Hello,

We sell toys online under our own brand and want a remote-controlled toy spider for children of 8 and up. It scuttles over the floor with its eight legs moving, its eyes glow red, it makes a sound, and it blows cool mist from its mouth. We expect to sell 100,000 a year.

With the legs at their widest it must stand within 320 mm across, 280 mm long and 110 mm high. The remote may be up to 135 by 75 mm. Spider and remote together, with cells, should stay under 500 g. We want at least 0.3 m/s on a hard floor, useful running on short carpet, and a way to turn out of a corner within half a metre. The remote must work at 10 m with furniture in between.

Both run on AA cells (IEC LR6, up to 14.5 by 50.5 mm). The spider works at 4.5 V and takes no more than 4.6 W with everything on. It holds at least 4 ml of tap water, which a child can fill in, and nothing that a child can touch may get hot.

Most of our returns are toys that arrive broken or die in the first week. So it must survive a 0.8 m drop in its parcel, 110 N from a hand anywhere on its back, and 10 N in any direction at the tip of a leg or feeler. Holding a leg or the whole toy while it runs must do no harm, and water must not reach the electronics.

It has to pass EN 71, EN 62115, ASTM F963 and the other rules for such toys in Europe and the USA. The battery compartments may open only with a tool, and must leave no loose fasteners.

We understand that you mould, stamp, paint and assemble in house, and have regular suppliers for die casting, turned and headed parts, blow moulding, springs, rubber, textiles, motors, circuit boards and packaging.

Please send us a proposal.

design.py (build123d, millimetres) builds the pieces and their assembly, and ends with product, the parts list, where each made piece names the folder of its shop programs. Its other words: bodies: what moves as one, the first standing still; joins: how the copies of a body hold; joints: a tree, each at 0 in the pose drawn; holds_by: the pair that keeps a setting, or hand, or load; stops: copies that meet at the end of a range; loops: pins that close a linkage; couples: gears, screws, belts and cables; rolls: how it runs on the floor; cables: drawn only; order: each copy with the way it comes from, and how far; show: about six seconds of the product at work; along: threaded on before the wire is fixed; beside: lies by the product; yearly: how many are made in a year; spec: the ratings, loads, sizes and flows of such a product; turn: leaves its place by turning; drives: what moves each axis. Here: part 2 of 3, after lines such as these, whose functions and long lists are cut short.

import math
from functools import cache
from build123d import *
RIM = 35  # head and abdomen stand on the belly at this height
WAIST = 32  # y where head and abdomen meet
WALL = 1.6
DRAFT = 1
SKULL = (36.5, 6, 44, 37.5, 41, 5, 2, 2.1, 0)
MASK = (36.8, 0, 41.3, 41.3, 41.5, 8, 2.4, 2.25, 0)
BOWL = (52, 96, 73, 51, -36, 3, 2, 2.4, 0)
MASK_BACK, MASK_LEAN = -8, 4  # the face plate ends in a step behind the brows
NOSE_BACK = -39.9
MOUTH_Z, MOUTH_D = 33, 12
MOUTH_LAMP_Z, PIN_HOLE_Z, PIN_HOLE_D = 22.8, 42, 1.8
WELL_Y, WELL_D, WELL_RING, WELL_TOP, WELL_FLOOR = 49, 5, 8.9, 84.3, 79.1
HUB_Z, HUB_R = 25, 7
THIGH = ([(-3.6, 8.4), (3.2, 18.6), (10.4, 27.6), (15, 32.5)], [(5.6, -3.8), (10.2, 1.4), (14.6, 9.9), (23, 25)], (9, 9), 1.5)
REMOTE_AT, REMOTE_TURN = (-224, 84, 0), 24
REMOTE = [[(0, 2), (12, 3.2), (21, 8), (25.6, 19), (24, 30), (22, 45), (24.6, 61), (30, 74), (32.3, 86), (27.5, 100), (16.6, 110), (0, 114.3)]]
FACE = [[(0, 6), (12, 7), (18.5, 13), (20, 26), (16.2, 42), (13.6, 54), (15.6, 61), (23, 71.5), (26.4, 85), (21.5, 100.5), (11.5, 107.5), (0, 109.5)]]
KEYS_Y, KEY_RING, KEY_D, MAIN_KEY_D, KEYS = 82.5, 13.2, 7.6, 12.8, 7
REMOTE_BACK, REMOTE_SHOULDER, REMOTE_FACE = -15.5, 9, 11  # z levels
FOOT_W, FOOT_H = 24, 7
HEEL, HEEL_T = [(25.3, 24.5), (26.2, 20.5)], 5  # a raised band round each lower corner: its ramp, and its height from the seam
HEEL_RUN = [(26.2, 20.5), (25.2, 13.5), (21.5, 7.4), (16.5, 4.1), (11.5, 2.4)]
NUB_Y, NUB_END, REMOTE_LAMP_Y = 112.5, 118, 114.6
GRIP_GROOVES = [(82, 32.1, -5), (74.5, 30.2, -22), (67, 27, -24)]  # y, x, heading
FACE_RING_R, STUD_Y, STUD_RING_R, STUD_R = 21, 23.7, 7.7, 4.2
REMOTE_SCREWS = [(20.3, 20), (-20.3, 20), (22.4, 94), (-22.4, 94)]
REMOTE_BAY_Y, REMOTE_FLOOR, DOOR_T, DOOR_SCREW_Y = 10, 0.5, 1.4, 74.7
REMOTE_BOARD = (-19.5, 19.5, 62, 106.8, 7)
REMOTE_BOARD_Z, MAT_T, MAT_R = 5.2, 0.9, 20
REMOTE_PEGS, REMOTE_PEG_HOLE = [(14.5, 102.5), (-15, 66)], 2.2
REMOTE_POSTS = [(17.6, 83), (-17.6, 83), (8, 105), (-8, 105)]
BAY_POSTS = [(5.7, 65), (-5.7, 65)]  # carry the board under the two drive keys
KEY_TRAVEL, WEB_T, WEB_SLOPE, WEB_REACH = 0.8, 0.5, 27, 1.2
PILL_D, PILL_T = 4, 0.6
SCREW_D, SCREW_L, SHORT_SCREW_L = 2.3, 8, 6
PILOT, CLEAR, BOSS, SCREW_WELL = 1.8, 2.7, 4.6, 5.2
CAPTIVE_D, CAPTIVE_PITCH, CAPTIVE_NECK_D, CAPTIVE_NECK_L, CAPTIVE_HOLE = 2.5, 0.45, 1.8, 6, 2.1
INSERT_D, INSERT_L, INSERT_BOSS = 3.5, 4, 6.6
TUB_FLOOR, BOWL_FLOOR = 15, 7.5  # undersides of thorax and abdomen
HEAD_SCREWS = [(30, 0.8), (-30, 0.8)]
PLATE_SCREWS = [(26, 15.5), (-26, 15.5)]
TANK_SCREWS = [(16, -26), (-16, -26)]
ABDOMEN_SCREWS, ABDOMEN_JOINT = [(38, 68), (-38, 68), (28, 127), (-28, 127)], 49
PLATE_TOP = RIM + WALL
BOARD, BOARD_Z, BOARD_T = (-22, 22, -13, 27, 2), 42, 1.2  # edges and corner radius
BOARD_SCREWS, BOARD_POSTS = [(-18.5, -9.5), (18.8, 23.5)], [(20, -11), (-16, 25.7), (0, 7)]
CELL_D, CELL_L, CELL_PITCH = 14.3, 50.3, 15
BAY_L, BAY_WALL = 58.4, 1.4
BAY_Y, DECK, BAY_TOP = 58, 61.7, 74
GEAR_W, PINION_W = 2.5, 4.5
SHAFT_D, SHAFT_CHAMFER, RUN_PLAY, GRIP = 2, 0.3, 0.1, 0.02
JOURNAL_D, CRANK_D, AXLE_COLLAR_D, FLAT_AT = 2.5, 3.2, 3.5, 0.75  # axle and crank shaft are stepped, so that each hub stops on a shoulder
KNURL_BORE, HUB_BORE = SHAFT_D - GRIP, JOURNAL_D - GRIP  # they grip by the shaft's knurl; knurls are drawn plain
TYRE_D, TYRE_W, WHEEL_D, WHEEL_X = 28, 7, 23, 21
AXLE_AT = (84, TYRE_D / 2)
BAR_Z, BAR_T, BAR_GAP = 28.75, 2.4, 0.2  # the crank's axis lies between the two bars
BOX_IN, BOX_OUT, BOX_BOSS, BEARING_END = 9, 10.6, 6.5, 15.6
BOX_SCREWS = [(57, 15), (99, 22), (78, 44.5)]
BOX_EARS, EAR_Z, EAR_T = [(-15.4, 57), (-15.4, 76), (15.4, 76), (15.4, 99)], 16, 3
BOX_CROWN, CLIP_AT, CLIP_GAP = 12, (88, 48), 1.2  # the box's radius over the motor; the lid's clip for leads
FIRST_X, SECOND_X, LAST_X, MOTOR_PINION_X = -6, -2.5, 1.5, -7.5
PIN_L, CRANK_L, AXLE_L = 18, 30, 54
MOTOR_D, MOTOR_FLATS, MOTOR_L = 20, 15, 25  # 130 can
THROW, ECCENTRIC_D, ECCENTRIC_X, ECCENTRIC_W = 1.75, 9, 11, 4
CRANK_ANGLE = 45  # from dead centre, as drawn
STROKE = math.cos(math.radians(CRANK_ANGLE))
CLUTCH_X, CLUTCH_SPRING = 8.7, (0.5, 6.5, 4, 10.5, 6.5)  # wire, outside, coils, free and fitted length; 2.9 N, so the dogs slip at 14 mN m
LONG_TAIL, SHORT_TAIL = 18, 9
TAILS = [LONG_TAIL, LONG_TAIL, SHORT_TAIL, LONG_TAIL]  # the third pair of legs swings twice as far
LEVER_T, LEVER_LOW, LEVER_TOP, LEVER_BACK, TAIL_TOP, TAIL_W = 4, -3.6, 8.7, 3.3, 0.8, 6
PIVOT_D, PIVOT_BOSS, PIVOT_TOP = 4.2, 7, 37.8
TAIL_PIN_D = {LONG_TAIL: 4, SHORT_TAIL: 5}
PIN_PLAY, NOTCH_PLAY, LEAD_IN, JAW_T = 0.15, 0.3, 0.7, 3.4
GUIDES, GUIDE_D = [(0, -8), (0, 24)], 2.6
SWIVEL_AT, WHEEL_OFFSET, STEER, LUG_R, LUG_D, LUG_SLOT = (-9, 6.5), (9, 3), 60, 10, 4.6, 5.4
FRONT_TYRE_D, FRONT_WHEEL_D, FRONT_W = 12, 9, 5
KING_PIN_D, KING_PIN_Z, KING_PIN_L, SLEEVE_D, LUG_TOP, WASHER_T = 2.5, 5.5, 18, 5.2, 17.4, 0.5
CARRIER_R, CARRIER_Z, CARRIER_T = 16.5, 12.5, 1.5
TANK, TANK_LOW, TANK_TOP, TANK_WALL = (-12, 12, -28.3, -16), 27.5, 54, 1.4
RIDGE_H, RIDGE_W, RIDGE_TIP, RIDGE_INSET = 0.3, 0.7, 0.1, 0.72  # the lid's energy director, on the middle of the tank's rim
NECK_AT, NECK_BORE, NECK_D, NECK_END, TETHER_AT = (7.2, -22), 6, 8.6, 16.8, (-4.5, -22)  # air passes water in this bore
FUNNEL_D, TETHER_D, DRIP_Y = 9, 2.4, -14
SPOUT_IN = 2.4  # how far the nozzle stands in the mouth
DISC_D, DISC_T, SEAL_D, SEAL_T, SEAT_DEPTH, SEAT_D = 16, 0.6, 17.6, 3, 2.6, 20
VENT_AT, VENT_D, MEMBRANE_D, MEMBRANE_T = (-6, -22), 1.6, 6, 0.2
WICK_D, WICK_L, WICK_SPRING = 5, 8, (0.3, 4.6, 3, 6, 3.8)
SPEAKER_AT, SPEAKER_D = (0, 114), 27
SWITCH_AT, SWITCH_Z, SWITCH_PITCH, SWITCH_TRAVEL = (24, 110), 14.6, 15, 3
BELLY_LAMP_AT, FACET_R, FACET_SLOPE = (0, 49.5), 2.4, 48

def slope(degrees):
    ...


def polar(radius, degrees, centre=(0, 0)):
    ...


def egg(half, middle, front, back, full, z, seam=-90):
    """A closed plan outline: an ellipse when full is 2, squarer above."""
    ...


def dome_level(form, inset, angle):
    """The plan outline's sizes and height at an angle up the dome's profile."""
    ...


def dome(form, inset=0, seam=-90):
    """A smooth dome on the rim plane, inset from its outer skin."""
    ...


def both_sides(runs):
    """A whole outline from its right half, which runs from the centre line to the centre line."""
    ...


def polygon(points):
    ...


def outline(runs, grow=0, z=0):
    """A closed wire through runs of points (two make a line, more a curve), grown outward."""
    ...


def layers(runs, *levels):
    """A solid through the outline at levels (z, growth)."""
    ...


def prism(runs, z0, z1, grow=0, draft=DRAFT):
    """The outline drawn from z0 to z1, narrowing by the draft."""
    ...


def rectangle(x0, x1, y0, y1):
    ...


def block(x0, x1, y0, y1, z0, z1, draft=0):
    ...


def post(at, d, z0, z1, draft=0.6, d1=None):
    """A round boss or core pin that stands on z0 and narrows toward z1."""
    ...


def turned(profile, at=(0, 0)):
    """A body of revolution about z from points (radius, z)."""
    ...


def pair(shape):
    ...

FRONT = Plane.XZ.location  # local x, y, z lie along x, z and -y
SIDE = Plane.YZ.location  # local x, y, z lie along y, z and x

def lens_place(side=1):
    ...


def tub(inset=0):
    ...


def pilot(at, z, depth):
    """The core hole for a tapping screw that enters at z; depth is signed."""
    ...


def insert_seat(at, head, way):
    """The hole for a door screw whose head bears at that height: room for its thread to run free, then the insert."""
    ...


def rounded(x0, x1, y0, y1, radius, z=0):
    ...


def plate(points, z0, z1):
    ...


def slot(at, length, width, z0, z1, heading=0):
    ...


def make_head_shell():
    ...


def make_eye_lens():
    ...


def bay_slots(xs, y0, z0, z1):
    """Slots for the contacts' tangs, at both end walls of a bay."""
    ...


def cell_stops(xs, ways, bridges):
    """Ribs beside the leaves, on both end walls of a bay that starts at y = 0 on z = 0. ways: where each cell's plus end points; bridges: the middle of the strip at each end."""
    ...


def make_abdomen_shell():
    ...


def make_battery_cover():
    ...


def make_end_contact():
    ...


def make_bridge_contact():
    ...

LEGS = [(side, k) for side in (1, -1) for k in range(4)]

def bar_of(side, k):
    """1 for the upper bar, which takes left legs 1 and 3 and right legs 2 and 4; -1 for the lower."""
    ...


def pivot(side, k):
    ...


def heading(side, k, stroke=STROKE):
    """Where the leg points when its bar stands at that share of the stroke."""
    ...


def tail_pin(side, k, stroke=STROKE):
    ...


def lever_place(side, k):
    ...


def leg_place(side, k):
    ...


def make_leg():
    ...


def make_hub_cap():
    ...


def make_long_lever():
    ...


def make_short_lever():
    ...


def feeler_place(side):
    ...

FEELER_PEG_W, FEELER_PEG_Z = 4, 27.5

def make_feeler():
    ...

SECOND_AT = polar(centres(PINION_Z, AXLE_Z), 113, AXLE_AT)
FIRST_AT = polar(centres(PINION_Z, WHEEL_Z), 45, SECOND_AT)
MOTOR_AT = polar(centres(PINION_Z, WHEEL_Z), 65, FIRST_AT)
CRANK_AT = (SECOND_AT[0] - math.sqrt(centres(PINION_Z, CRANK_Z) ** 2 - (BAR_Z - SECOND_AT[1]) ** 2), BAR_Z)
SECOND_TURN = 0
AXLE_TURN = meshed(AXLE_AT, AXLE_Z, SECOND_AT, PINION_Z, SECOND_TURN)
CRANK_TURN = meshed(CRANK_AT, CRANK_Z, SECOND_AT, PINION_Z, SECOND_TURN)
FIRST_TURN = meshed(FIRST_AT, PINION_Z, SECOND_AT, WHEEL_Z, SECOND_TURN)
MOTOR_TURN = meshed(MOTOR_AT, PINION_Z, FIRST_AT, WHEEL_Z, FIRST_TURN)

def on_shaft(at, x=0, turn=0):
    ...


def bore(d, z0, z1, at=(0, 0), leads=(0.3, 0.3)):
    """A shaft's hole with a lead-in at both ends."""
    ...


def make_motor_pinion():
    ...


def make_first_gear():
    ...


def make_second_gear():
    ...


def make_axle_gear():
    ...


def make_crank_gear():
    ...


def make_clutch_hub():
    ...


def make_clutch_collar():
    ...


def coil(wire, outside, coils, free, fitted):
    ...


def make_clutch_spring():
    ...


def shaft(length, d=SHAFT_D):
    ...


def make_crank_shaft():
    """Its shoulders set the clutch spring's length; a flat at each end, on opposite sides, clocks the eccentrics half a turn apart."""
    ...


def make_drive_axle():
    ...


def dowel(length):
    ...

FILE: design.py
def make_eccentric():
    with BuildPart() as cam:
        add(post((THROW, 0), ECCENTRIC_D, 0, ECCENTRIC_W, 0.5))
        add(post((THROW, 0), ECCENTRIC_D - 2.6, ECCENTRIC_W, 1.5) - block(-9, FLAT_AT + 1.6, -9, 9, 0, 9, 0.6), mode=Mode.SUBTRACT)
        add(bore(JOURNAL_D - 0.06, 0, ECCENTRIC_W) - block(FLAT_AT, JOURNAL_D, -JOURNAL_D, JOURNAL_D, -1, ECCENTRIC_W + 1), mode=Mode.SUBTRACT)
    return cam.part


def make_slotted_bar():
    """The upper bar, in the middle of its stroke, z = 0 on the crank's axis; the lower one is the same piece turned over.
    It is of acetal, so that damp doesn't lengthen it toward the tank, and it runs on a nylon eccentric."""
    low, high = BAR_GAP / 2, BAR_GAP / 2 + BAR_T
    inner, out, jaw, crank = ECCENTRIC_X + 0.2, ECCENTRIC_X + ECCENTRIC_W + 0.7, ECCENTRIC_D / 2 + RUN_PLAY, CRANK_AT[0]
    with BuildPart() as bar:
        with BuildSketch(Plane.XY.offset(low)):
            Polygon((-1.8, -14), (11.5, -14), (19, -1), (23.6, 2.5), (23.6, 9.8), (19.3, 15), (19.3, 40), (out + 4.8, 50), (out + 4.8, crank + jaw + JAW_T), (out, crank + jaw + JAW_T),
                    (out, crank - jaw), (inner, crank - jaw), (inner, 38), (3.2, 29.5), (-3.2, 29.5), (-13.8, 19), (-13.8, -4.5), (-3.2, -4.5), (-3.2, -9.5), align=None)
            for side, k in LEGS:
                (xa, ya), (xb, yb), d = tail_pin(side, k, 1), tail_pin(side, k, -1), TAIL_PIN_D[TAILS[k]]
                if bar_of(side, k) > 0:  # a slot for each of its own levers
                    with Locations(((xa + xb) / 2, (ya + yb) / 2)):
                        SlotCenterToCenter(abs(xa - xb) + 0.5, d + PIN_PLAY, mode=Mode.SUBTRACT)
                elif side > 0:  # a window for the other bar's pins
                    with Locations(((xa + xb) / 2, (ya + yb) / 2)):
                        SlotCenterToCenter(math.hypot(xa - xb, 4 * THROW), d + 0.8, rotation=math.degrees(math.atan2(4 * THROW, xb - xa)), mode=Mode.SUBTRACT)
            with Locations(GUIDES):
                SlotOverall(GUIDE_D + 2 * THROW + 0.7, GUIDE_D + 0.25, rotation=90, mode=Mode.SUBTRACT)
        extrude(amount=BAR_T)
        # the fork that the eccentric works in
        for way in (1, -1):
            cheek = [(crank + way * y, z) for y, z in ((jaw, 0.3 - high), (jaw + 0.3, -high), (jaw + JAW_T, -high), (jaw + JAW_T, high), (jaw, high))]
            add(plate(cheek, inner, out + 1).moved(SIDE))
        add(block(out, out + 3.4, crank - jaw - JAW_T, crank + jaw + JAW_T, -high, low))
    return bar.part


def box_outline(grow, z):
    """The gearbox's side: the hull round its gears and screws."""
    rings = [(AXLE_AT, 10.1), (BOX_SCREWS[1], 3.8), (MOTOR_AT, BOX_CROWN), (BOX_SCREWS[2], 3.8), (CRANK_AT, 14.6), (BOX_SCREWS[0], 3.8)]
    normals = [math.degrees(math.atan2(b[1] - a[1], b[0] - a[0]) - math.acos((ra - rb) / math.dist(a, b))) for (a, ra), (b, rb) in zip(rings, rings[1:] + rings[:1])]
    edges = []
    for k, (at, r) in enumerate(rings):
        start, (after, r_after) = normals[k - 1], rings[(k + 1) % len(rings)]
        sweep = (normals[k] - start) % 360
        arc = [Vector(*polar(r + grow, start + sweep * share, at), z) for share in (0, 0.5, 1)]
        edges += [Edge.make_three_point_arc(*arc), Edge.make_line(arc[-1], Vector(*polar(r_after + grow, normals[k], after), z))]
    return Wire(edges)


def box_layers(*levels):
    return Solid.make_loft([box_outline(grow, z) for z, grow in levels], ruled=True)


def motor_section(grow, z0, z1, taper=0):
    """The 130 can: round with two flats."""
    def wire(more, z):
        r, h = MOTOR_D / 2 + more, MOTOR_FLATS / 2 + more
        w = math.sqrt(r * r - h * h)
        return Wire([Edge.make_three_point_arc((w, -h, z), (r, 0, z), (w, h, z)), Edge.make_line((w, h, z), (-w, h, z)),
                     Edge.make_three_point_arc((-w, h, z), (-r, 0, z), (-w, -h, z)), Edge.make_line((-w, -h, z), (w, -h, z))])
    return Solid.make_loft([wire(grow, z0), wire(grow + taper, z1)], ruled=True) if taper else Solid.extrude(Face(wire(grow, z0)), (0, 0, z1 - z0))


def box_ear(x, y, root):
    """A foot with an open slot, in the gearbox's own frame."""
    way = math.copysign(1, x)
    foot = block(y - 3.6, y + 3.6, EAR_Z, EAR_Z + EAR_T, way * root, x + way * 2.8, 0.7)
    return foot - block(y - CLEAR / 2 - 0.1, y + CLEAR / 2 + 0.1, EAR_Z - 1, EAR_Z + 3, x + way * 4, x - way * CLEAR / 2, 0.8)


def axle_bearing(way):
    """A gusseted boss, which carries the axle close to its wheel."""
    y, z = AXLE_AT
    root, end = way * (BOX_OUT - 0.1), way * BEARING_END
    gusset = Solid.make_loft([outline(rectangle(y - half, y + half, z - low, z + high), 0, x)
                              for x, half, low, high in ((root, 0.7, 4.4, 8), (end - way * 0.4, 0.6, 2.4, 2.4))], ruled=True)
    return [post(AXLE_AT, 6, root, end), gusset]


SLEEVE_L, END_PLAY = 14, 0.25
GEAR_SEATS = [(FIRST_AT, FIRST_X), (SECOND_AT, SECOND_X)]
PIN_BOSS = 3.8  # slim, since the first gear's teeth pass the second gear's boss


def make_gearbox():
    """Drawn with x, y, z along the spider's y, z, x."""
    with BuildPart() as box:
        add(box_layers((BOX_IN, 0), (-BOX_OUT, -0.34)))
        add(box_layers((BOX_IN, -1.3), (-BOX_IN, -1.62)), mode=Mode.SUBTRACT)
        add([post(at, BOSS + 1.1, -BOX_IN, BOX_IN, d1=BOSS + 0.6) for at in BOX_SCREWS])
        add([post(at, PIN_BOSS, -BOX_IN, x - END_PLAY) for at, x in GEAR_SEATS] + [post(AXLE_AT, 5.6, -BOX_IN, -BOX_BOSS), *axle_bearing(-1)])
        add(motor_section(1.5, -BOX_OUT, -BOX_OUT - SLEEVE_L, -0.22).moved(Pos(*MOTOR_AT)))
        add([box_ear(x, y, BOX_OUT - 0.1) for x, y in BOX_EARS if x < 0])
        # the motor is gripped at the foot of its sleeve
        add([motor_section(-0.045, -BOX_OUT, -BOX_OUT - 3).moved(Pos(*MOTOR_AT)), motor_section(0.05, -BOX_OUT - 3, -BOX_OUT - SLEEVE_L, 0.17).moved(Pos(*MOTOR_AT))], mode=Mode.SUBTRACT)
        add([post(MOTOR_AT, 6.6, -BOX_OUT, -BOX_IN, 0), bore(JOURNAL_D + RUN_PLAY, -BEARING_END, -BOX_BOSS, AXLE_AT), bore(JOURNAL_D + RUN_PLAY, -BOX_OUT, -BOX_IN, CRANK_AT)], mode=Mode.SUBTRACT)
        add([post(at, SHAFT_D + 0.04, -PIN_L / 2 - 0.2, x, 0) for at, x in GEAR_SEATS], mode=Mode.SUBTRACT)
        add([pilot(at, BOX_IN, -16) for at in BOX_SCREWS], mode=Mode.SUBTRACT)
    return box.part


def make_gearbox_lid():
    with BuildPart() as lid:
        add(box_layers((BOX_IN, 0), (BOX_OUT, -0.03)))
        # a lip centres the lid in the box
        lip = box_layers((BOX_IN, -1.38), (BOX_IN - 1.2, -1.5)) - box_layers((BOX_IN, -2.5), (BOX_IN - 1.2, -2.4))
        add(lip - [post(at, BOSS + 1.4, 0, BOX_IN, 0) for at in BOX_SCREWS])
        add([post(at, 4.4, BOX_IN, x + GEAR_W + PINION_W + END_PLAY, 0.8) for at, x in GEAR_SEATS])
        add([box_ear(x, y, BOX_IN) for x, y in BOX_EARS if x > 0] + axle_bearing(1))
        # clip that keeps the leads of switch and speaker off the tyre
        y, z = CLIP_AT
        add([block(y - 2, y + 2, z + way * CLIP_GAP / 2, z + way * (CLIP_GAP / 2 + 1.3), BOX_OUT - 0.1, BOX_OUT + 6, 0.55) for way in (1, -1)])
        add([bore(JOURNAL_D + RUN_PLAY, BOX_IN, end, at) for at, end in ((AXLE_AT, BEARING_END), (CRANK_AT, BOX_OUT))], mode=Mode.SUBTRACT)
        add([post(at, SHAFT_D + 0.04, PIN_L / 2 + 0.2, x + GEAR_W + PINION_W, -0.55) for at, x in GEAR_SEATS], mode=Mode.SUBTRACT)
        add([post(at, CLEAR, BOX_IN, BOX_OUT, 0) for at in BOX_SCREWS], mode=Mode.SUBTRACT)
    return lid.part


def make_motor():
    with BuildPart() as motor:
        add([motor_section(0, 0, -MOTOR_L), post((0, 0), 6, 0, 1.6, 0), post((0, 0), 10, -MOTOR_L, -MOTOR_L - 2, 0)])
        add([block(x - 1, x + 1, 5.6, 6, -MOTOR_L, -MOTOR_L - 2) for x in (-3.5, 3.5)])
        add(post((0, 0), SHAFT_D + 0.06, 1.6, -MOTOR_L + 0.9, 0), mode=Mode.SUBTRACT)
    return motor.part


def make_motor_shaft():
    with BuildPart() as rotor:
        add(post((0, 0), SHAFT_D, -MOTOR_L + 1, 9.5, 0))
    return rotor.part


# ================================================================ wheels and steering
def make_drive_wheel():
    """z = 0 on the inner face of the rim; the hub reaches in to the axle's bearing, and its bore stops on the axle's shoulder."""
    r, hub = WHEEL_D / 2, BEARING_END + 0.4 - WHEEL_X
    with BuildPart() as wheel:
        add(turned([(0, hub), (2.45, hub), (2.6, 2.8), (r - 1.4, 2.8), (r - 1.3, 0), (r + 1, 0), (r + 0.97, 1), (r, 1), (r - 0.09, TYRE_W), (r - 1.3, TYRE_W), (r - 1.4, 4.3), (2.5, 4.3), (2.4, 6), (0, 6)]))
        add([bore(KNURL_BORE, 0, 6, leads=(0.1, 0.3)), post((0, 0), JOURNAL_D + 0.4, hub, 0, d1=JOURNAL_D + 0.2)], mode=Mode.SUBTRACT)
    return wheel.part


def tyre(outside, inside, width):
    with BuildPart() as ring:
        with BuildSketch():
            Circle(outside / 2)
            Circle(inside / 2, mode=Mode.SUBTRACT)
        extrude(amount=width)
        fillet(ring.edges().filter_by(GeomType.CIRCLE).filter_by(lambda e: e.radius > inside / 2 + 0.1), 0.7)
    return ring.part


def make_drive_tyre():
    return tyre(TYRE_D, WHEEL_D - 0.8, TYRE_W - 1)


def make_front_wheel():
    r = FRONT_WHEEL_D / 2
    with BuildPart() as wheel:
        add(turned([(0, 0), (r + 0.7, 0), (r + 0.7, 1), (r, 1), (r - 0.04, FRONT_W), (r - 1.1, FRONT_W), (r - 1.15, 2), (2.25, 2), (2.2, FRONT_W), (0, FRONT_W)]))
        add(bore(SHAFT_D + 2 * RUN_PLAY, 0, FRONT_W), mode=Mode.SUBTRACT)
    return wheel.part


def make_front_tyre():
    return tyre(FRONT_TYRE_D, FRONT_WHEEL_D - 0.5, FRONT_W - 1.2)


FRONT_AXLE = (WHEEL_OFFSET[1], FRONT_TYRE_D / 2)
LUG_AT = polar(LUG_R, 180)


def make_king_pin():
    return shaft(KING_PIN_L, KING_PIN_D)


def make_wheel_pin():
    return shaft(2 * FRONT_W)


def make_swivel_carrier():
    """Turns on the greased king pin and bears on its end; the lug is both stop and keeper."""
    x, (y, z), top = WHEEL_OFFSET[0], FRONT_AXLE, CARRIER_Z + CARRIER_T
    with BuildPart() as carrier:
        add([post((0, 0), 2 * CARRIER_R, CARRIER_Z, top), post((0, 0), SLEEVE_D, CARRIER_Z, KING_PIN_Z - 1.2), post(LUG_AT, LUG_D, top, LUG_TOP, 0),
             post(LUG_AT, LUG_D + 0.1, CARRIER_Z, LUG_TOP - SHORT_SCREW_L)])
        cheek = plate([(y - 4.5, CARRIER_Z), (y - 2.6, z - 1), (y - 1.2, z - 2.6), (y + 1.2, z - 2.6), (y + 2.6, z - 1), (y + 4.5, CARRIER_Z)], 0, 2 * x).moved(SIDE)
        add([cheek & block(x + way * (FRONT_W / 2 + 0.2), x + way * (FRONT_W / 2 + 2.4), -9, 9, CARRIER_Z, 2, 0.6) for way in (1, -1)])
        add(block(1.5, x - FRONT_W / 2 - 1, 0.1, 1.5, CARRIER_Z, z + 1.8, 0.6))
        add([post((0, 0), KING_PIN_D + RUN_PLAY, KING_PIN_Z, top, 0), pilot(LUG_AT, LUG_TOP, -SHORT_SCREW_L)], mode=Mode.SUBTRACT)
        add(post(FRONT_AXLE, KNURL_BORE, x - FRONT_W - 0.5, 2 * x, 0).moved(SIDE), mode=Mode.SUBTRACT)
    return carrier.part


def make_swivel_washer():
    """ISO 7089 M3."""
    with BuildPart() as washer:
        with BuildSketch():
            Circle(3.5)
            Circle(1.6, mode=Mode.SUBTRACT)
        extrude(amount=WASHER_T)
    return washer.part


# ================================================================ belly and top plate
def bowl(inset=0):
    return dome(BOWL, inset) - block(-70, 70, 0, 160, -9, BOWL_FLOOR + inset)


@cache
def belly_body(inset=0):
    return tub(inset) + bowl(inset)


def screw_wells():
    """Wells for the screws that go in from below, as (place, top of the column)."""
    return [(at, RIM) for at in HEAD_SCREWS] + [(at, ABDOMEN_JOINT) for at in ABDOMEN_SCREWS]


def well(at, top, wall=0):
    return post(at, SCREW_WELL + 2 * wall, top - WALL + wall * WALL / 1.3, 0, -0.55)


def lever_notch(side, k):
    """Its flanks stop a forced leg about 2 degrees past either end of its stroke."""
    ends = sorted(heading(side, k, stroke) for stroke in (1, -1))
    flank = lambda way, reach: polar(LEVER_T / 2 + NOTCH_PLAY, ends[way > 0] + 90 * way, polar(reach, ends[way > 0], pivot(side, k)))
    return prism(polygon([flank(-1, 1), flank(-1, 12), flank(1, 12), flank(1, 1)]), HUB_Z + LEVER_LOW - 0.4, RIM + 1, 0, -0.6)


def belly_notches():
    levers = [lever_notch(*leg) for leg in LEGS]
    feelers = [block(-2.7, 3, -FEELER_PEG_W / 2 - 0.5, FEELER_PEG_W / 2 + 0.5, RIM + 1, FEELER_PEG_Z, 3).moved(feeler_place(side)) for side in (1, -1)]
    return [*levers, *feelers, block(-8.2, 8.2, -40, -32, RIM + 1, MOUTH_LAMP_Z - 2.4, 3)]


def steering_slot():
    """The lug runs clear of both sides, and stops on a flat face at each end."""
    beyond = math.degrees(LUG_D / 2 / LUG_R)
    with BuildPart() as part:
        with BuildSketch(Plane.XY.offset(TUB_FLOOR - 1)):
            SlotArc(Edge.make_three_point_arc(*(polar(LUG_R, a, SWIVEL_AT) for a in (180 + beyond, 180 - STEER / 2, 180 - STEER - beyond))), LUG_SLOT)
        extrude(amount=WALL + 1.5)
        add([block(-2 * LUG_R, 0, way * (LUG_D / 2 + 0.01), way * LUG_R, 0, RIM).moved(Pos(*SWIVEL_AT) * Rot(0, 0, turn)) for way, turn in ((-1, 0), (1, -STEER))], mode=Mode.SUBTRACT)
    return part.part


def filler_hole():
    """A funnel in the floor, and behind it the socket that the tank's neck is glued in."""
    r, top, socket = NECK_BORE / 2 + 0.2, TUB_FLOOR + WALL, NECK_D / 2 - 0.02
    return turned([(0, TUB_FLOOR), (FUNNEL_D / 2, TUB_FLOOR), (r, top - 0.6), (r, top), (socket - 0.03, top), (socket, top + 2.6), (socket + 0.4, top + 3), (0, top + 3)], NECK_AT)


SWITCH_SCREWS = [(SWITCH_AT[0], SWITCH_AT[1] + way * SWITCH_PITCH / 2) for way in (1, -1)]
BELLY_LENS_D = 8


def motor_stop():
    x, (y, z) = -BOX_OUT - MOTOR_L - 2.15, MOTOR_AT
    side = plate([(x + 0.3, BOWL_FLOOR), (x, z - 2.5), (x - 1, z - 1), (x - 3.5, z - 1), (x - 9, RIM - 1), (x - 16, RIM - 1), (x - 16, BOWL_FLOOR)], -y - 2, -y + 2).moved(FRONT)
    return side & block(x - 20, x + 5, y - 0.85, y + 0.85, BOWL_FLOOR, z, 0.55)


def make_belly_chassis():
    deck, floor, axle = TUB_FLOOR + WALL, BOWL_FLOOR + WALL, AXLE_AT[0]
    pivots, bar_low = [pivot(*leg) for leg in LEGS], BAR_Z - BAR_GAP / 2 - BAR_T - 0.1
    with BuildPart() as belly:
        add(belly_body())
        add(belly_body(WALL), mode=Mode.SUBTRACT)
        add(belly_notches(), mode=Mode.SUBTRACT)
        # columns round the screw wells
        inside = belly_body(0.6) + block(-60, 60, 40, 150, RIM, 60)
        add([well(at, top, 1.3) & inside for at, top in screw_wells()])
        # seats of the levers, the swivel and the bars, and the top plate's posts
        add([post(at, PIVOT_BOSS + 0.2, deck - 0.5, HUB_Z + LEVER_LOW - 0.1) for at in pivots] + [post(SWIVEL_AT, SLEEVE_D + 0.2, deck - 0.5, KING_PIN_Z + KING_PIN_L + 1.3)])
        add([block(-5.8, 5.8, -0.6, 0.6, deck - 0.5, deck + 3.5, 0.6).moved(Pos(*SWIVEL_AT) * Rot(0, 0, turn)) for turn in (15, 105)])
        webs = [(Vector(at), Vector(column)) for at in pivots for column in HEAD_SCREWS if math.dist(at, column) < 8]
        add([block(2.6, 7.5, -1.8, 1.8, deck - 0.5, HUB_Z + LEVER_LOW - 0.8, 0.6).moved(Pos(*pivot(*leg)) * Rot(0, 0, heading(*leg, 0))) & inside for leg in LEGS])
        add([block(2.6, 4.6, -1.8, 1.8, deck - 0.5, HUB_Z + LEVER_LOW - 0.8, 0.6).moved(Plane(at, x_dir=column - at).location) for at, column in webs])
        add([post(at, 4.4, deck - 0.5, bar_low) for at in GUIDES] + [post(at, GUIDE_D + 0.05, bar_low, RIM - 1, 0.5) for at in GUIDES])
        add(block(-5, 5, GUIDES[1][1] - 0.65, GUIDES[1][1] + 0.65, deck - 0.5, bar_low, 0.6))
        add([post(at, BOSS + 0.3, deck - 0.5, RIM) for at in PLATE_SCREWS + TANK_SCREWS])
        # collar round the tank's neck, and a rib under the floor that keeps spilt water from the steering slot
        add([post(NECK_AT, NECK_D + 2.8, deck - 0.5, deck + 3), block(-14, 16, DRIP_Y - 0.6, DRIP_Y + 0.6, TUB_FLOOR + 0.5, TUB_FLOOR - 2, DRAFT)])
        # posts for gearbox and switch, seat for the speaker
        add([post(at, BOSS + 0.2, floor - 0.5, EAR_Z) for at in BOX_EARS] + [post(at, BOSS, floor - 0.5, SWITCH_Z) for at in SWITCH_SCREWS])
        add(turned([(SPEAKER_D / 2 - 1.2, floor - 0.5), (SPEAKER_D / 2 - 1.2, floor + 0.8), (SPEAKER_D / 2 + 0.1, floor + 0.8), (SPEAKER_D / 2 + 0.15, floor + 3),
                    (SPEAKER_D / 2 + 1.3, floor + 3), (SPEAKER_D / 2 + 1.4, floor - 0.5)], SPEAKER_AT))
        # rib that stops the motor from backing out of its sleeve
        add(motor_stop() & (belly_body(0.6) + block(-48, 0, 40, 150, RIM, 60)))
        # cups that centre the abdomen's bosses
        add([turned([(BOSS / 2 + 0.1, 0), (BOSS / 2 + 1.35, 0), (BOSS / 2 + 1.3, 1.2), (BOSS / 2 + 0.3, 1.2)], at).moved(Pos(0, 0, ABDOMEN_JOINT)) for at in ABDOMEN_SCREWS])
        add([well(at, top) for at, top in screw_wells()] + [post(at, CLEAR, top - 2, top + 1, 0) for at, top in screw_wells()], mode=Mode.SUBTRACT)
        r, seat = (PIVOT_D + PIN_PLAY) / 2, HUB_Z + LEVER_LOW - 0.1
        add([turned([(0, deck), (r - 0.01, deck), (r + 0.03, seat - 0.4), (r + 0.43, seat), (0, seat)], at) for at in pivots], mode=Mode.SUBTRACT)
        add([post(SWIVEL_AT, KING_PIN_D - GRIP, KING_PIN_Z + KING_PIN_L, TUB_FLOOR, 0), post(SWIVEL_AT, KING_PIN_D + 0.6, TUB_FLOOR, TUB_FLOOR + 0.4, d1=KING_PIN_D - 0.2), steering_slot()], mode=Mode.SUBTRACT)
        add([pilot(at, RIM, -17) for at in PLATE_SCREWS + TANK_SCREWS] + [pilot(at, EAR_Z, -6.8) for at in BOX_EARS] + [pilot(at, SWITCH_Z, -SHORT_SCREW_L - 0.1) for at in SWITCH_SCREWS], mode=Mode.SUBTRACT)
        # openings in the floors: filler, tether, wheels, gearbox, switch, lamp and sound
        add([filler_hole(), post(TETHER_AT, TETHER_D, TUB_FLOOR - 1, deck + 1, 0)], mode=Mode.SUBTRACT)
        add(pair(block(WHEEL_X - 0.8, WHEEL_X + TYRE_W + 0.8, axle - 14.4, axle + 14.4, BOWL_FLOOR - 1, floor + 1)), mode=Mode.SUBTRACT)
        add(block(-BOX_OUT - 0.3, BOX_OUT + 0.3, axle - 21.5, axle + 10.2, BOWL_FLOOR - 1, floor + 0.5), mode=Mode.SUBTRACT)
        add(block(SWITCH_AT[0] - 1.9, SWITCH_AT[0] + 1.9, SWITCH_AT[1] - 3.5, SWITCH_AT[1] + 3.5, BOWL_FLOOR - 1, floor + 1), mode=Mode.SUBTRACT)
        add([post(at, 2, BOWL_FLOOR - 1, floor + 0.5, 0) for at in [SPEAKER_AT, *(polar(r, 60 * k + 6 * r, SPEAKER_AT) for r in (5, 9) for k in range(6))]], mode=Mode.SUBTRACT)
        add(post(BELLY_LAMP_AT, BELLY_LENS_D - 1.9, BOWL_FLOOR - 1, floor + 1, 0), mode=Mode.SUBTRACT)
    return belly.part


def make_top_plate():
    # traps the levers and bars, closes the head from below and carries the board
    level = lambda form: Solid.extrude(Face(egg(*dome_level(form, 2.1, form[5]), 90)), (0, 0, WALL))
    pivots, bar_top = [pivot(*leg) for leg in LEGS], BAR_Z + BAR_GAP / 2 + BAR_T + 0.25
    with BuildPart() as top:
        add([level(MASK) & block(-50, 50, -50, MASK_BACK - 2.3, 0, 50), level(SKULL) & block(-50, 50, MASK_BACK - 2.3, WAIST - 1.5, 0, 50)])
        add(block(TANK[0] - 0.5, TANK[1] + 0.5, -50, TANK[3] + 0.5, 0, 50), mode=Mode.SUBTRACT)
        add([post(at, PIVOT_BOSS, PLATE_TOP, PIVOT_TOP) for at in pivots] + [post(at, 5.6, RIM, bar_top) for at in GUIDES])
        add([post(at, BOSS + 0.1, PLATE_TOP, BOARD_Z) for at in BOARD_SCREWS] + [post(at, 2.6, PLATE_TOP, BOARD_Z) for at in BOARD_POSTS])
        add([bore(PIVOT_D + PIN_PLAY, RIM, PIVOT_TOP, at, (LEAD_IN, 0.1)) for at in pivots], mode=Mode.SUBTRACT)
        add([post(at, GUIDE_D + 0.3, bar_top, RIM) + post(at, GUIDE_D + 1.5, bar_top, bar_top + 0.7, d1=GUIDE_D) for at in GUIDES], mode=Mode.SUBTRACT)
        add([post(at, CLEAR, RIM - 1, PLATE_TOP + 1, 0) for at in HEAD_SCREWS + PLATE_SCREWS + TANK_SCREWS] + [pilot(at, BOARD_Z, -7.5) for at in BOARD_SCREWS], mode=Mode.SUBTRACT)
    return top.part

def board(size, holes, hole_d):
    with BuildPart() as part:
        add(Solid.extrude(Face(rounded(*size)), (0, 0, BOARD_T)))
        add([post(at, hole_d, -1, 2, 0) for at in holes], mode=Mode.SUBTRACT)
    return part.part


def make_main_board():
    return board(BOARD, BOARD_SCREWS, CLEAR)


# ================================================================ mist unit
SEAT_Y = TANK[2] - SEAT_DEPTH  # the face that the nozzle is welded on
DISC_Y = TANK[2] - SEAT_DEPTH / 2
EAR_TOP = PLATE_TOP + WALL


def on_mouth(y):
    """Local z points forward, out of the mouth."""
    return Pos(0, y, MOUTH_Z) * FRONT


def tank_layers(*levels):
    x0, x1, y0, y1 = TANK
    return Solid.make_loft([rounded(x0 - g, x1 + g, y0 - g, y1 + g, 2.6 + g, z) for z, g in levels], ruled=True)


def make_water_tank():
    floor = TANK_LOW + TANK_WALL
    with BuildPart() as tank:
        add(tank_layers((TANK_LOW, -0.1), (PLATE_TOP, 0), (TANK_TOP, -0.17)))
        add([slot((x * 0.87, y), 10.4, 6, PLATE_TOP, EAR_TOP) for x, y in TANK_SCREWS])
        add(post(NECK_AT, NECK_D, TANK_LOW, NECK_END, 0.55))
        add(turned([(0, -1.2), (SEAT_D / 2, -1.2), (SEAT_D / 2 - 0.04, SEAT_DEPTH), (0, SEAT_DEPTH)]).moved(on_mouth(TANK[2])))
        add(tank_layers((floor, -TANK_WALL - 0.1), (TANK_TOP, -TANK_WALL + 0.13)), mode=Mode.SUBTRACT)
        # cradle for wick and spring
        add(pair(block(2.7, 3.7, TANK[3] - 7, TANK[3] - 1, floor - 0.5, MOUTH_Z + 1.5, 0.5)) + [block(-0.5, 0.5, TANK[3] - 7, TANK[3] - 1, floor - 0.5, MOUTH_Z - WICK_D / 2 - 0.1)])
        add([post((0, 0), SEAL_D + 0.3, SEAT_DEPTH, 0).moved(on_mouth(TANK[2])), post((0, 0), WICK_D + 0.4, 0, -2).moved(on_mouth(TANK[2]))], mode=Mode.SUBTRACT)
        add(block(-1.2, 1.2, 8, 11, 0.6, SEAT_DEPTH).moved(on_mouth(TANK[2])), mode=Mode.SUBTRACT)  # way out for the disc's leads
        add([post(NECK_AT, NECK_BORE, NECK_END, floor + 0.1, 0.5)] + [post(at, CLEAR, PLATE_TOP, EAR_TOP, 0) for at in TANK_SCREWS], mode=Mode.SUBTRACT)
    return tank.part


def make_tank_lid():
    with BuildPart() as lid:
        add(tank_layers((0, -0.17), (TANK_WALL, -0.2)))
        add(tank_layers((0, -TANK_WALL + 0.05), (-1.2, -TANK_WALL - 0.1)) - tank_layers((0, -2.45), (-1.2, -2.4)))
        # this ridge melts in the ultrasonic weld and the lid sinks onto the rim; it is drawn standing on the ridge
        outside, inside = (tank_layers((0, way * RIDGE_W / 2 - RIDGE_INSET), (-RIDGE_H, way * RIDGE_TIP / 2 - RIDGE_INSET)) for way in (1, -1))
        add(outside - inside)
        add(post(VENT_AT, VENT_D, TANK_WALL, 0), mode=Mode.SUBTRACT)
    return lid.part


def make_vent_membrane():
    """Lets air into the tank as the water is used, and no water out."""
    with BuildPart() as membrane:
        add(post((0, 0), MEMBRANE_D, 0, MEMBRANE_T, 0))
    return membrane.part


def make_mist_nozzle():
    """Centred by a tongue, it clamps the seal in its seat; its spout stands in the mouth, so that mist and drops leave outside the head."""
    r, reach = MOUTH_D / 2 - 0.1, SEAT_Y - NOSE_BACK + SPOUT_IN
    with BuildPart() as nozzle:
        add(turned([(r - 1.35, 0), (SEAL_D / 2 - 0.6, 0), (SEAL_D / 2 - 0.2, -0.45), (SEAL_D / 2 + 0.05, -0.45), (SEAL_D / 2 + 0.1, 0), (SEAT_D / 2 - 0.04, 0),
                    (SEAT_D / 2 - 0.1, 1.3), (r, 1.3), (r - 0.1, reach - 0.3), (r - 0.4, reach), (r - 1.2, reach)]))
    return nozzle.part


def make_disc_seal():
    a, b, t = 5.6, SEAL_D / 2, SEAL_T / 2
    with BuildPart() as seal:
        add(turned([(a, DISC_T / 2), (a + 0.4, t), (b - 1.2, t), (b, t - 0.5), (b, 0.5 - t), (b - 1.2, -t), (a + 0.4, -t), (a, -DISC_T / 2), (DISC_D / 2, -DISC_T / 2), (DISC_D / 2, DISC_T / 2)]))
        # the disc's leads leave through a gap in the dry lip; the wet lip is whole
        add(block(-1.2, 1.2, a - 1, b + 1, DISC_T / 2, SEAL_T), mode=Mode.SUBTRACT)
    return seal.part


def make_mist_disc():
    with BuildPart() as disc:
        Cylinder(DISC_D / 2, DISC_T)
    return disc.part


def make_wick():
    with BuildPart() as wick:
        add(post((0, 0), WICK_D, 0, WICK_L, 0))
    return wick.part


def make_wick_spring():
    return coil(*WICK_SPRING)


def make_filler_plug():
    """z = 0 under the belly: a hollow stem with one sealing bead in the tank's neck, a fin to pull it by, and a strap to a button in the floor."""
    tether, r, bead = (TETHER_AT[0] - NECK_AT[0], 0), NECK_BORE / 2, NECK_END - TUB_FLOOR + 2.4
    with BuildPart() as plug:
        add(turned([(0, -1.4), (FUNNEL_D / 2 + 0.8, -1.4), (FUNNEL_D / 2 + 1, 0), (r - 0.1, 0), (r - 0.1, bead - 0.8), (r + 0.17, bead - 0.3), (r + 0.17, bead + 0.3), (r - 0.5, bead + 1.6), (0, bead + 1.6)]))
        add(slot((tether[0] / 2 - 1, 0), 2 - tether[0], 4, -0.9, 0))
        add(turned([(0, 0), (TETHER_D / 2, 0), (TETHER_D / 2, WALL), (TETHER_D / 2 + 0.4, WALL), (0.8, WALL + 1.8), (0, WALL + 1.8)], tether))
        add(block(-4, 4, -1, 1, -1.4, -7.4, DRAFT))
        add(post((0, 0), NECK_BORE - 2.6, bead + 1.6, 0.4), mode=Mode.SUBTRACT)
    return plug.part


# ================================================================ small electrics
def make_belly_lens():
    """Eight facets sunk in its end mirror the lamp's beam outward, as eight spokes of light across the floor; z = 0 on the belly's inner floor."""
    end = -WALL - 3
    with BuildPart() as lens:
        add([post((0, 0), BELLY_LENS_D - 2, 0, end), post((0, 0), BELLY_LENS_D, 0, 1.2), post((0, 0), 5.6, 1.2, 4.4)])
        facets = [Wire.make_polygon([(*polar(r, 45 * k), z) for k in range(8)]) for r, z in ((FACET_R, end), (0.3, end + (FACET_R - 0.3) * polar(1, 22.5)[0] * slope(FACET_SLOPE)))]
        add([Solid.make_loft(facets, ruled=True), post((0, 0), 3.14, 4.4, 0.1)], mode=Mode.SUBTRACT)
    return lens.part


def make_lamp():
    with BuildPart() as lamp:
        add([post((0, 0), 3.8, 0, 1, 0), post((0, 0), 3, 1, 3.66, 0), block(-1.5, 1.5, -0.25, 0.25, -4, 0)])
        with Locations((0, 0, 3.66)):
            Sphere(1.5)
    return lamp.part


def make_speaker():
    with BuildPart() as speaker:
        add(turned([(0, 1), (4, 1.6), (SPEAKER_D / 2 - 1.5, 0.4), (SPEAKER_D / 2 - 1.5, 0), (SPEAKER_D / 2, 0), (SPEAKER_D / 2, 2.4), (8, 3.2), (8, 5.2), (0, 5.2)]))
    return speaker.part


def make_switch():
    with BuildPart() as case:
        add([block(-2.9, 2.9, -9.8, 9.8, 0, 0.5), block(-2.9, 2.9, -5.2, 5.2, 0, 5), *(block(-0.8, 0.8, y - 0.2, y + 0.2, 5, 8) for y in (-3, 0, 3))])
        add([block(-1.55, 1.55, -1.5 - SWITCH_TRAVEL / 2, 1.5 + SWITCH_TRAVEL / 2, 0, 1), block(-2.3, 2.3, -2.6 - SWITCH_TRAVEL / 2, 2.6 + SWITCH_TRAVEL / 2, 1, 3.1)], mode=Mode.SUBTRACT)
        add([post((0, way * SWITCH_PITCH / 2), 2.6, 0, 1, 0) for way in (1, -1)], mode=Mode.SUBTRACT)
    return case.part


def make_switch_slider():
    with BuildPart() as slider:
        add([block(-1.5, 1.5, -1.5, 1.5, -8, 1.05), block(-2.25, 2.25, -2.5, 2.5, 1.05, 3.05)])
    return slider.part


def make_cell():
    r = CELL_D / 2
    with BuildPart() as cell:
        add(turned([(0, 0), (r - 0.4, 0), (r, 0.5), (r, 48.6), (r - 0.4, 49.1), (2.55, 49.1), (2.55, CELL_L), (0, CELL_L)]))
    return cell.part


def tapping_screw(length):
    with BuildPart() as screw:
        add(turned([(0, -length), (0.25, -length), (SCREW_D / 2, 1.84 - length), (SCREW_D / 2, 0), (2.2, 0), (2.2, 1.1), (1.45, 1.9), (0, 1.9)]))
        add([block(-1.1, 1.1, -0.25, 0.25, 0.9, 2).moved(Rot(0, 0, turn)) for turn in (0, 90)], mode=Mode.SUBTRACT)
    return screw.part


def make_door_screw():
    """Wound once through its door's hole, it then turns freely on its neck and cannot drop out."""
    neck, r, end = CAPTIVE_NECK_D / 2, CAPTIVE_D / 2, -CAPTIVE_NECK_L - INSERT_L
    with BuildPart() as screw:
        add(turned([(0, end), (r - 0.3, end), (r, end + 0.3), (r, -CAPTIVE_NECK_L), (neck, -CAPTIVE_NECK_L), (neck, 0), (2.2, 0), (2.2, 1.1), (1.45, 1.9), (0, 1.9)]))
        add([block(-1.1, 1.1, -0.25, 0.25, 0.9, 2).moved(Rot(0, 0, turn)) for turn in (0, 90)], mode=Mode.SUBTRACT)
    return screw.part


def make_door_insert():
    with BuildPart() as insert:
        with BuildSketch():
            Circle(INSERT_D / 2)
            Circle(CAPTIVE_D / 2, mode=Mode.SUBTRACT)
        extrude(amount=-INSERT_L)
    return insert.part


# ================================================================ remote
KEY_PLACES = [((0, KEYS_Y), MAIN_KEY_D)] + [(polar(KEY_RING, 90 + 360 * k / KEYS, (0, KEYS_Y)), KEY_D) for k in range(KEYS)]
REMOTE_CELL_X, REMOTE_CELL_WAYS = [-CELL_PITCH / 2, CELL_PITCH / 2], (-1, 1)
MAT_Z = REMOTE_BOARD_Z + BOARD_T
DOOR_IN = REMOTE_BACK + DOOR_T
DOOR_SEAT = DOOR_IN + 0.6  # where the screw's head bears
DOOR_BOSS_TOP = DOOR_SEAT + CAPTIVE_NECK_L + INSERT_L + 2.4


def remote_half(depth, inset=0):
    """One half of the case from the parting to depth, with its rounded edge."""
    way, deep, rounding = math.copysign(1, depth), abs(depth) - inset, 6 - inset
    steps = [(deep * s / polar(1, 81)[1], rounding * (1 - c) ** 1.6) for c, s in (polar(1, 13.5 * k) for k in range(7))]
    return Solid.make_loft([outline(both_sides(REMOTE), -inset - z * slope(1.5) - grow, way * z) for z, grow in steps])


def remote_trim(way):
    """Foot, corner bands and lamp nub of one half."""
    heel = [HEEL, HEEL_RUN, [HEEL_RUN[-1], (11.5, 12)], [(11.5, 12), (20, 24.5)], [(20, 24.5), HEEL[0]]]
    band = layers(heel, (0, 0), (way * (HEEL_T - 1.5), -0.25), (way * HEEL_T, -1.3))
    nub = turned([(0, NUB_Y), (5.4, NUB_Y), (3.5, NUB_END - 0.5), (3, NUB_END), (0, NUB_END)]).moved(Rot(-90, 0, 0))
    return [nub & block(-9, 9, 100, 130, 0, way * 9), block(-FOOT_W / 2, FOOT_W / 2, 0, FOOT_H, 0, way * 10, 0.7), *pair(band)]


def remote_cuts(way):
    seat = turned([(0, NUB_Y - 3), (1.7, NUB_Y - 3), (1.7, REMOTE_LAMP_Y - 0.1), (2.05, REMOTE_LAMP_Y - 0.1), (2.05, REMOTE_LAMP_Y + 1.1), (1.6, REMOTE_LAMP_Y + 1.1), (1.6, 121), (0, 121)])
    grooves = [groove for y, x, turn in GRIP_GROOVES for groove in pair(block(-0.7, 3, -0.5, 0.5, 0, way * 12, -0.6).moved(Pos(x, y) * Rot(0, 0, turn)))]
    return [seat.moved(Rot(-90, 0, 0)), block(-FOOT_W / 2 + 2, FOOT_W / 2 - 2, 1.7, 5, 0, way * 8.2, DRAFT), *grooves]


def face_plate(inset=0):
    return layers(both_sides(FACE), (REMOTE_SHOULDER - 3, 0.3 - inset), (REMOTE_FACE - 0.7 - inset * 0.6, -inset), (REMOTE_FACE - inset, -0.9 - inset))


def make_remote_front():
    with BuildPart() as front:
        add([remote_half(REMOTE_SHOULDER), face_plate(), *remote_trim(1)])
        add([remote_half(REMOTE_SHOULDER, WALL), face_plate(WALL), *remote_cuts(1)], mode=Mode.SUBTRACT)
        # ring round the keys, stud on the grip
        ring = lambda at, r: turned([(r - 0.3, REMOTE_FACE + 0.1), (r, REMOTE_FACE - 0.25), (r + 0.3, REMOTE_FACE + 0.1)], at)
        add([ring((0, KEYS_Y), FACE_RING_R), ring((0, STUD_Y), STUD_RING_R), ring((0, STUD_Y), STUD_R + 0.6)], mode=Mode.SUBTRACT)
        add(Solid.make_sphere(7.5).moved(Pos(0, STUD_Y, REMOTE_FACE - 6.2) * Rot(0, 90, 0)) & block(-9, 9, 0, 50, REMOTE_FACE - 0.1, 20))
        add([post(at, d + 0.6, REMOTE_FACE - 2, REMOTE_FACE + 1, 0) for at, d in KEY_PLACES], mode=Mode.SUBTRACT)
        # rib on the keypad's rim, pegs for the board, screw bosses
        add(turned([(MAT_R - 1.3, REMOTE_FACE - 1), (MAT_R - 1.25, MAT_Z + MAT_T), (MAT_R - 0.25, MAT_Z + MAT_T), (MAT_R - 0.2, REMOTE_FACE - 1)], (0, KEYS_Y)) & face_plate(0.5))
        inside = remote_half(REMOTE_SHOULDER, 0.6) + face_plate(0.7) + block(-40, 40, 0, 120, -2, 0)
        add([post(at, 3.6, REMOTE_FACE, MAT_Z, DRAFT) & inside for at in REMOTE_PEGS] + [post(at, 2, MAT_Z, REMOTE_BOARD_Z - 1, 0) for at in REMOTE_PEGS])
        add([post(at, BOSS + 0.3, REMOTE_FACE, -1, DRAFT) & inside for at in REMOTE_SCREWS])
        add([pilot(at, -1, 7.2) for at in REMOTE_SCREWS], mode=Mode.SUBTRACT)
    return front.part


def remote_bay(wall=0):
    return block(-CELL_PITCH - wall, CELL_PITCH + wall, REMOTE_BAY_Y - wall, REMOTE_BAY_Y + BAY_L + wall, REMOTE_FLOOR + wall, REMOTE_BACK + (0.5 if wall else -1), -0.55)


def door_shape(grow, z0, z1):
    edge, end = CELL_PITCH + BAY_WALL + grow, REMOTE_BAY_Y + BAY_L + BAY_WALL + grow
    return block(-edge, edge, REMOTE_BAY_Y - BAY_WALL - grow, end, z0, z1) + slot((0, DOOR_SCREW_Y - 2), 13 + 2 * grow, 9 + 2 * grow, z0, z1, 90)


def door_slot():
    return block(-3.4, 3.4, REMOTE_BAY_Y - 3.2, REMOTE_BAY_Y - BAY_WALL, DOOR_IN, REMOTE_FLOOR + 2, -0.6)


def door_notch():
    return block(-3.4, 3.4, REMOTE_BAY_Y - BAY_WALL - 0.3, REMOTE_BAY_Y + 0.5, DOOR_IN - 0.1, DOOR_IN + 2.2)


def remote_well(at, wall=0):
    return post(at, SCREW_WELL + 2 * wall, -1 - WALL + wall * WALL / 1.2, REMOTE_BACK - 1, -0.55)


def make_remote_back():
    # the rear half, with the bay for two cells
    screw = (0, DOOR_SCREW_Y)
    with BuildPart() as back:
        add([remote_half(REMOTE_BACK), *remote_trim(-1)])
        add([remote_half(REMOTE_BACK, WALL), *remote_cuts(-1)], mode=Mode.SUBTRACT)
        inside = remote_half(REMOTE_BACK, 0.6) + block(-19, 19, 6, 100, 0, 9)
        x, y = REMOTE_SCREWS[0]
        webs = pair(block(CELL_PITCH + 0.5, x - 1, y - 3.3, y + 3.3, REMOTE_BACK + 1, -1, 0.55))  # join the lower wells to the bay
        for part in (remote_bay(BAY_WALL), door_shape(1.3, REMOTE_BACK, DOOR_IN + 1.3), *(remote_well(at, 1.2) for at in REMOTE_SCREWS), *webs):
            add(part & inside)
        add([post(screw, 10.6, DOOR_IN, DOOR_IN + 3.3), post(screw, INSERT_BOSS + 0.2, DOOR_IN + 3.3, DOOR_BOSS_TOP)])
        add([post(at, 2.8, REMOTE_BACK + 1, REMOTE_BOARD_Z, 0.55) for at in REMOTE_POSTS] + [post(at, 2.6, REMOTE_FLOOR + 1, REMOTE_BOARD_Z, 0.55) for at in BAY_POSTS])
        add([remote_bay(), door_shape(0, REMOTE_BACK - 1, DOOR_IN), post(screw, 8.2, DOOR_IN - 0.1, DOOR_IN + 2), insert_seat(screw, DOOR_SEAT, 1)], mode=Mode.SUBTRACT)
        add([rib.moved(Pos(0, REMOTE_BAY_Y, REMOTE_FLOOR) * Rot(0, 180, 0)) for rib in cell_stops(REMOTE_CELL_X, REMOTE_CELL_WAYS[::-1], (None, 0))])
        add([door_slot(), door_notch()], mode=Mode.SUBTRACT)
        add(bay_slots(REMOTE_CELL_X, REMOTE_BAY_Y, REMOTE_FLOOR - 0.01, REMOTE_FLOOR + 3), mode=Mode.SUBTRACT)
        add([remote_well(at) for at in REMOTE_SCREWS] + [post(at, CLEAR, -4, 0, 0) for at in REMOTE_SCREWS], mode=Mode.SUBTRACT)
    return back.part


def make_remote_door():
    screw = (0, DOOR_SCREW_Y)
    with BuildPart() as door:
        add(door_shape(-0.2, REMOTE_BACK, DOOR_IN))
        add([post(screw, 7.7, DOOR_IN, DOOR_IN + 2), block(-3, 3, REMOTE_BAY_Y - BAY_WALL + 0.2, REMOTE_BAY_Y + 0.4, DOOR_IN, DOOR_IN + 1), block(-3, 3, REMOTE_BAY_Y - 2.8, REMOTE_BAY_Y + 0.4, DOOR_IN + 0.15, DOOR_IN + 1.35)])
        add([post(screw, SCREW_WELL, REMOTE_BACK, DOOR_SEAT), post(screw, CAPTIVE_HOLE, DOOR_IN, DOOR_IN + 3, 0)], mode=Mode.SUBTRACT)
    return door.part


def key_hollow(at, d, grow=0):
    """The room under a key and its web."""
    foot, roof = MAT_T - WEB_T / polar(1, WEB_SLOPE)[0], KEY_TRAVEL + PILL_T - 0.1
    r = d / 2 + WEB_REACH + grow
    return turned([(0, 0), (r + 0.05, 0), (r, foot + grow), (r - (roof - foot) / slope(WEB_SLOPE), roof + grow), (0, roof + grow)], at)


def make_keypad():
    # eight keys on shallow conical webs that snap over, the large one at 3 N and the others at 2 N; each has a carbon pill moulded on
    top = REMOTE_FACE + 1.4 - MAT_Z
    with BuildPart() as pad:
        add(post((0, KEYS_Y), 2 * MAT_R, 0, MAT_T, 0))
        for at, d in KEY_PLACES:
            r = d / 2
            add(turned([(0, MAT_T), (r + WEB_REACH, MAT_T), (r, MAT_T + WEB_REACH * slope(WEB_SLOPE)), (r - 0.05, top - 0.5), (r - 0.5, top), (0, top)], at))
            add([key_hollow(at, d), post(at, PILL_D, KEY_TRAVEL, KEY_TRAVEL + PILL_T, 0)], mode=Mode.SUBTRACT)
        # grooves let the air pass from key to key
        add([block(MAIN_KEY_D / 2, KEY_RING, -0.6, 0.6, 0, 0.25).moved(Pos(0, KEYS_Y) * Rot(0, 0, 90 + 360 * k / KEYS)) for k in range(KEYS)], mode=Mode.SUBTRACT)
    return pad.part


def make_carbon_pill():
    """Closes its key's two pads on the board."""
    with BuildPart() as pill:
        add(post((0, 0), PILL_D, 0, PILL_T, 0))
    return pill.part


def make_remote_board():
    """Its parts face the back of the remote, so it is drawn turned over."""
    return board(REMOTE_BOARD, [(-x, y) for x, y in REMOTE_PEGS], REMOTE_PEG_HOLE)


# ================================================================ places
DOWN = Rot(180, 0, 0)
REMOTE_PLACE = Pos(*REMOTE_AT) * Rot(0, 0, REMOTE_TURN) * FRONT
SWIVEL_PLACE = Pos(*SWIVEL_AT)
MOTOR_PLACE = on_shaft(MOTOR_AT, -BOX_OUT)
BAY_END = BAY_Y + BAY_L
REMOTE_BAY_END = REMOTE_BAY_Y + BAY_L
CELL_GAP = (BAY_L - CELL_L) / 2
LONG_LEGS = [leg for leg in LEGS if TAILS[leg[1]] == LONG_TAIL]
SHORT_LEGS = [leg for leg in LEGS if TAILS[leg[1]] == SHORT_TAIL]
# Screws of one kind, by what they hold
SCREWS = {"gearbox lid": [on_shaft(at, BOX_OUT) for at in BOX_SCREWS],
          "gearbox": [Pos(*at, EAR_Z + EAR_T) for at in BOX_EARS],
          "plate": [Pos(*at, PLATE_TOP) for at in PLATE_SCREWS],
          "tank": [Pos(*at, EAR_TOP) for at in TANK_SCREWS],
          "board": [Pos(*at, BOARD_Z + BOARD_T) for at in BOARD_SCREWS],
          "head": [Pos(*at, RIM - WALL) * DOWN for at in HEAD_SCREWS],
          "abdomen": [Pos(*at, ABDOMEN_JOINT - WALL) * DOWN for at in ABDOMEN_SCREWS],
          "remote": [REMOTE_PLACE * Pos(*at, -1 - WALL) * DOWN for at in REMOTE_SCREWS]}
DOOR_SCREWS = [Pos(0, WELL_Y, WELL_FLOOR), REMOTE_PLACE * Pos(0, DOOR_SCREW_Y, DOOR_SEAT) * DOWN]


def cell_place(x, y0, z, way):
    """A cell along y in a bay that starts at y0, its plus end toward way."""
    return Pos(x, y0 + (CELL_GAP if way > 0 else BAY_L - CELL_GAP), z) * Rot(-90 * way, 0, 0)


def wheel_place(side, x=0):
    return Pos(side * (WHEEL_X + x), *AXLE_AT) * Rot(0, 90 * side, 0)


if __name__ == "__main__":
    lamp, cell, end_contact, bridge_contact = make_lamp(), make_cell(), make_end_contact(), make_bridge_contact()
    leg, cap, long_lever, short_lever, feeler = make_leg(), make_hub_cap(), make_long_lever(), make_short_lever(), make_feeler()
    bar, eccentric, wheel, drive_tyre, lens = make_slotted_bar(), make_eccentric(), make_drive_wheel(), make_drive_tyre(), make_eye_lens()
    screw, short_screw, gear_pin = tapping_screw(SCREW_L), tapping_screw(SHORT_SCREW_L), dowel(PIN_L)
    door_screw, door_insert, pill = make_door_screw(), make_door_insert(), make_carbon_pill()
    front_axle = SWIVEL_PLACE * on_shaft(FRONT_AXLE, WHEEL_OFFSET[0] - FRONT_W / 2)
    assembly = Compound(children=[
        Pos(0, 0, 0) * make_belly_chassis(),  # Belly chassis-1
        Pos(0, 0, 0) * make_top_plate(),  # Top plate-1
        Pos(0, 0, 0) * make_head_shell(),  # Head shell-1
        Pos(0, 0, 0) * make_abdomen_shell(),  # Abdomen shell-1
        Pos(0, 0, 0) * make_battery_cover(),  # Battery cover-1
        *[lens_place(side) * lens for side in (1, -1)],  # Eye lens
        *[lens_place(side) * Pos(0, 0, -3.6) * lamp for side in (1, -1)],  # Eye lamp
        Pos(0, NOSE_BACK + 0.85, MOUTH_LAMP_Z) * FRONT * lamp,  # Mouth lamp-1
        *[feeler_place(side) * feeler for side in (1, -1)],  # Feeler
        *[leg_place(*n) * leg for n in LEGS],  # Leg
        *[leg_place(*n) * Pos(0, way * THIGH[2][0] / 2, 0) * Rot(-90 * way, 0, 0) * cap for n in LEGS for way in (1, -1)],  # Hub cap
        *[lever_place(*n) * long_lever for n in LONG_LEGS],  # Long lever
        *[lever_place(*n) * short_lever for n in SHORT_LEGS],  # Short lever
        Pos(0, THROW * STROKE, BAR_Z) * bar,  # Slotted bar-1
        Pos(0, -THROW * STROKE, BAR_Z) * Rot(0, 180, 0) * bar,  # Slotted bar-2
        SIDE * make_gearbox(),  # Gearbox-1
        SIDE * make_gearbox_lid(),  # Gearbox lid-1
        MOTOR_PLACE * make_motor(),  # Motor-1
        MOTOR_PLACE * make_motor_shaft(),  # Motor shaft-1
        on_shaft(MOTOR_AT, MOTOR_PINION_X, MOTOR_TURN) * make_motor_pinion(),  # Motor pinion-1
        on_shaft(FIRST_AT, FIRST_X, FIRST_TURN) * make_first_gear(),  # First gear-1
        on_shaft(SECOND_AT, SECOND_X, SECOND_TURN) * make_second_gear(),  # Second gear-1
        *[on_shaft(at, -PIN_L / 2) * gear_pin for at in (FIRST_AT, SECOND_AT)],  # Gear pin
        on_shaft(AXLE_AT, LAST_X, AXLE_TURN) * make_axle_gear(),  # Axle gear-1
        on_shaft(AXLE_AT) * make_drive_axle(),  # Drive axle-1
        *[wheel_place(side) * wheel for side in (1, -1)],  # Drive wheel
        *[wheel_place(side, 1) * drive_tyre for side in (1, -1)],  # Drive tyre
        on_shaft(CRANK_AT, 0, CRANK_ANGLE) * make_crank_shaft(),  # Crank shaft-1
        on_shaft(CRANK_AT, LAST_X, CRANK_TURN) * make_crank_gear(),  # Crank gear-1
        on_shaft(CRANK_AT, LAST_X + GEAR_W, CRANK_TURN) * make_clutch_hub(),  # Clutch hub-1
        on_shaft(CRANK_AT, LAST_X - CLUTCH_SPRING[4]) * make_clutch_spring(),  # Clutch spring-1
        on_shaft(CRANK_AT, -CLUTCH_X) * make_clutch_collar(),  # Clutch collar-1
        on_shaft(CRANK_AT, ECCENTRIC_X, CRANK_ANGLE) * eccentric,  # Eccentric-1
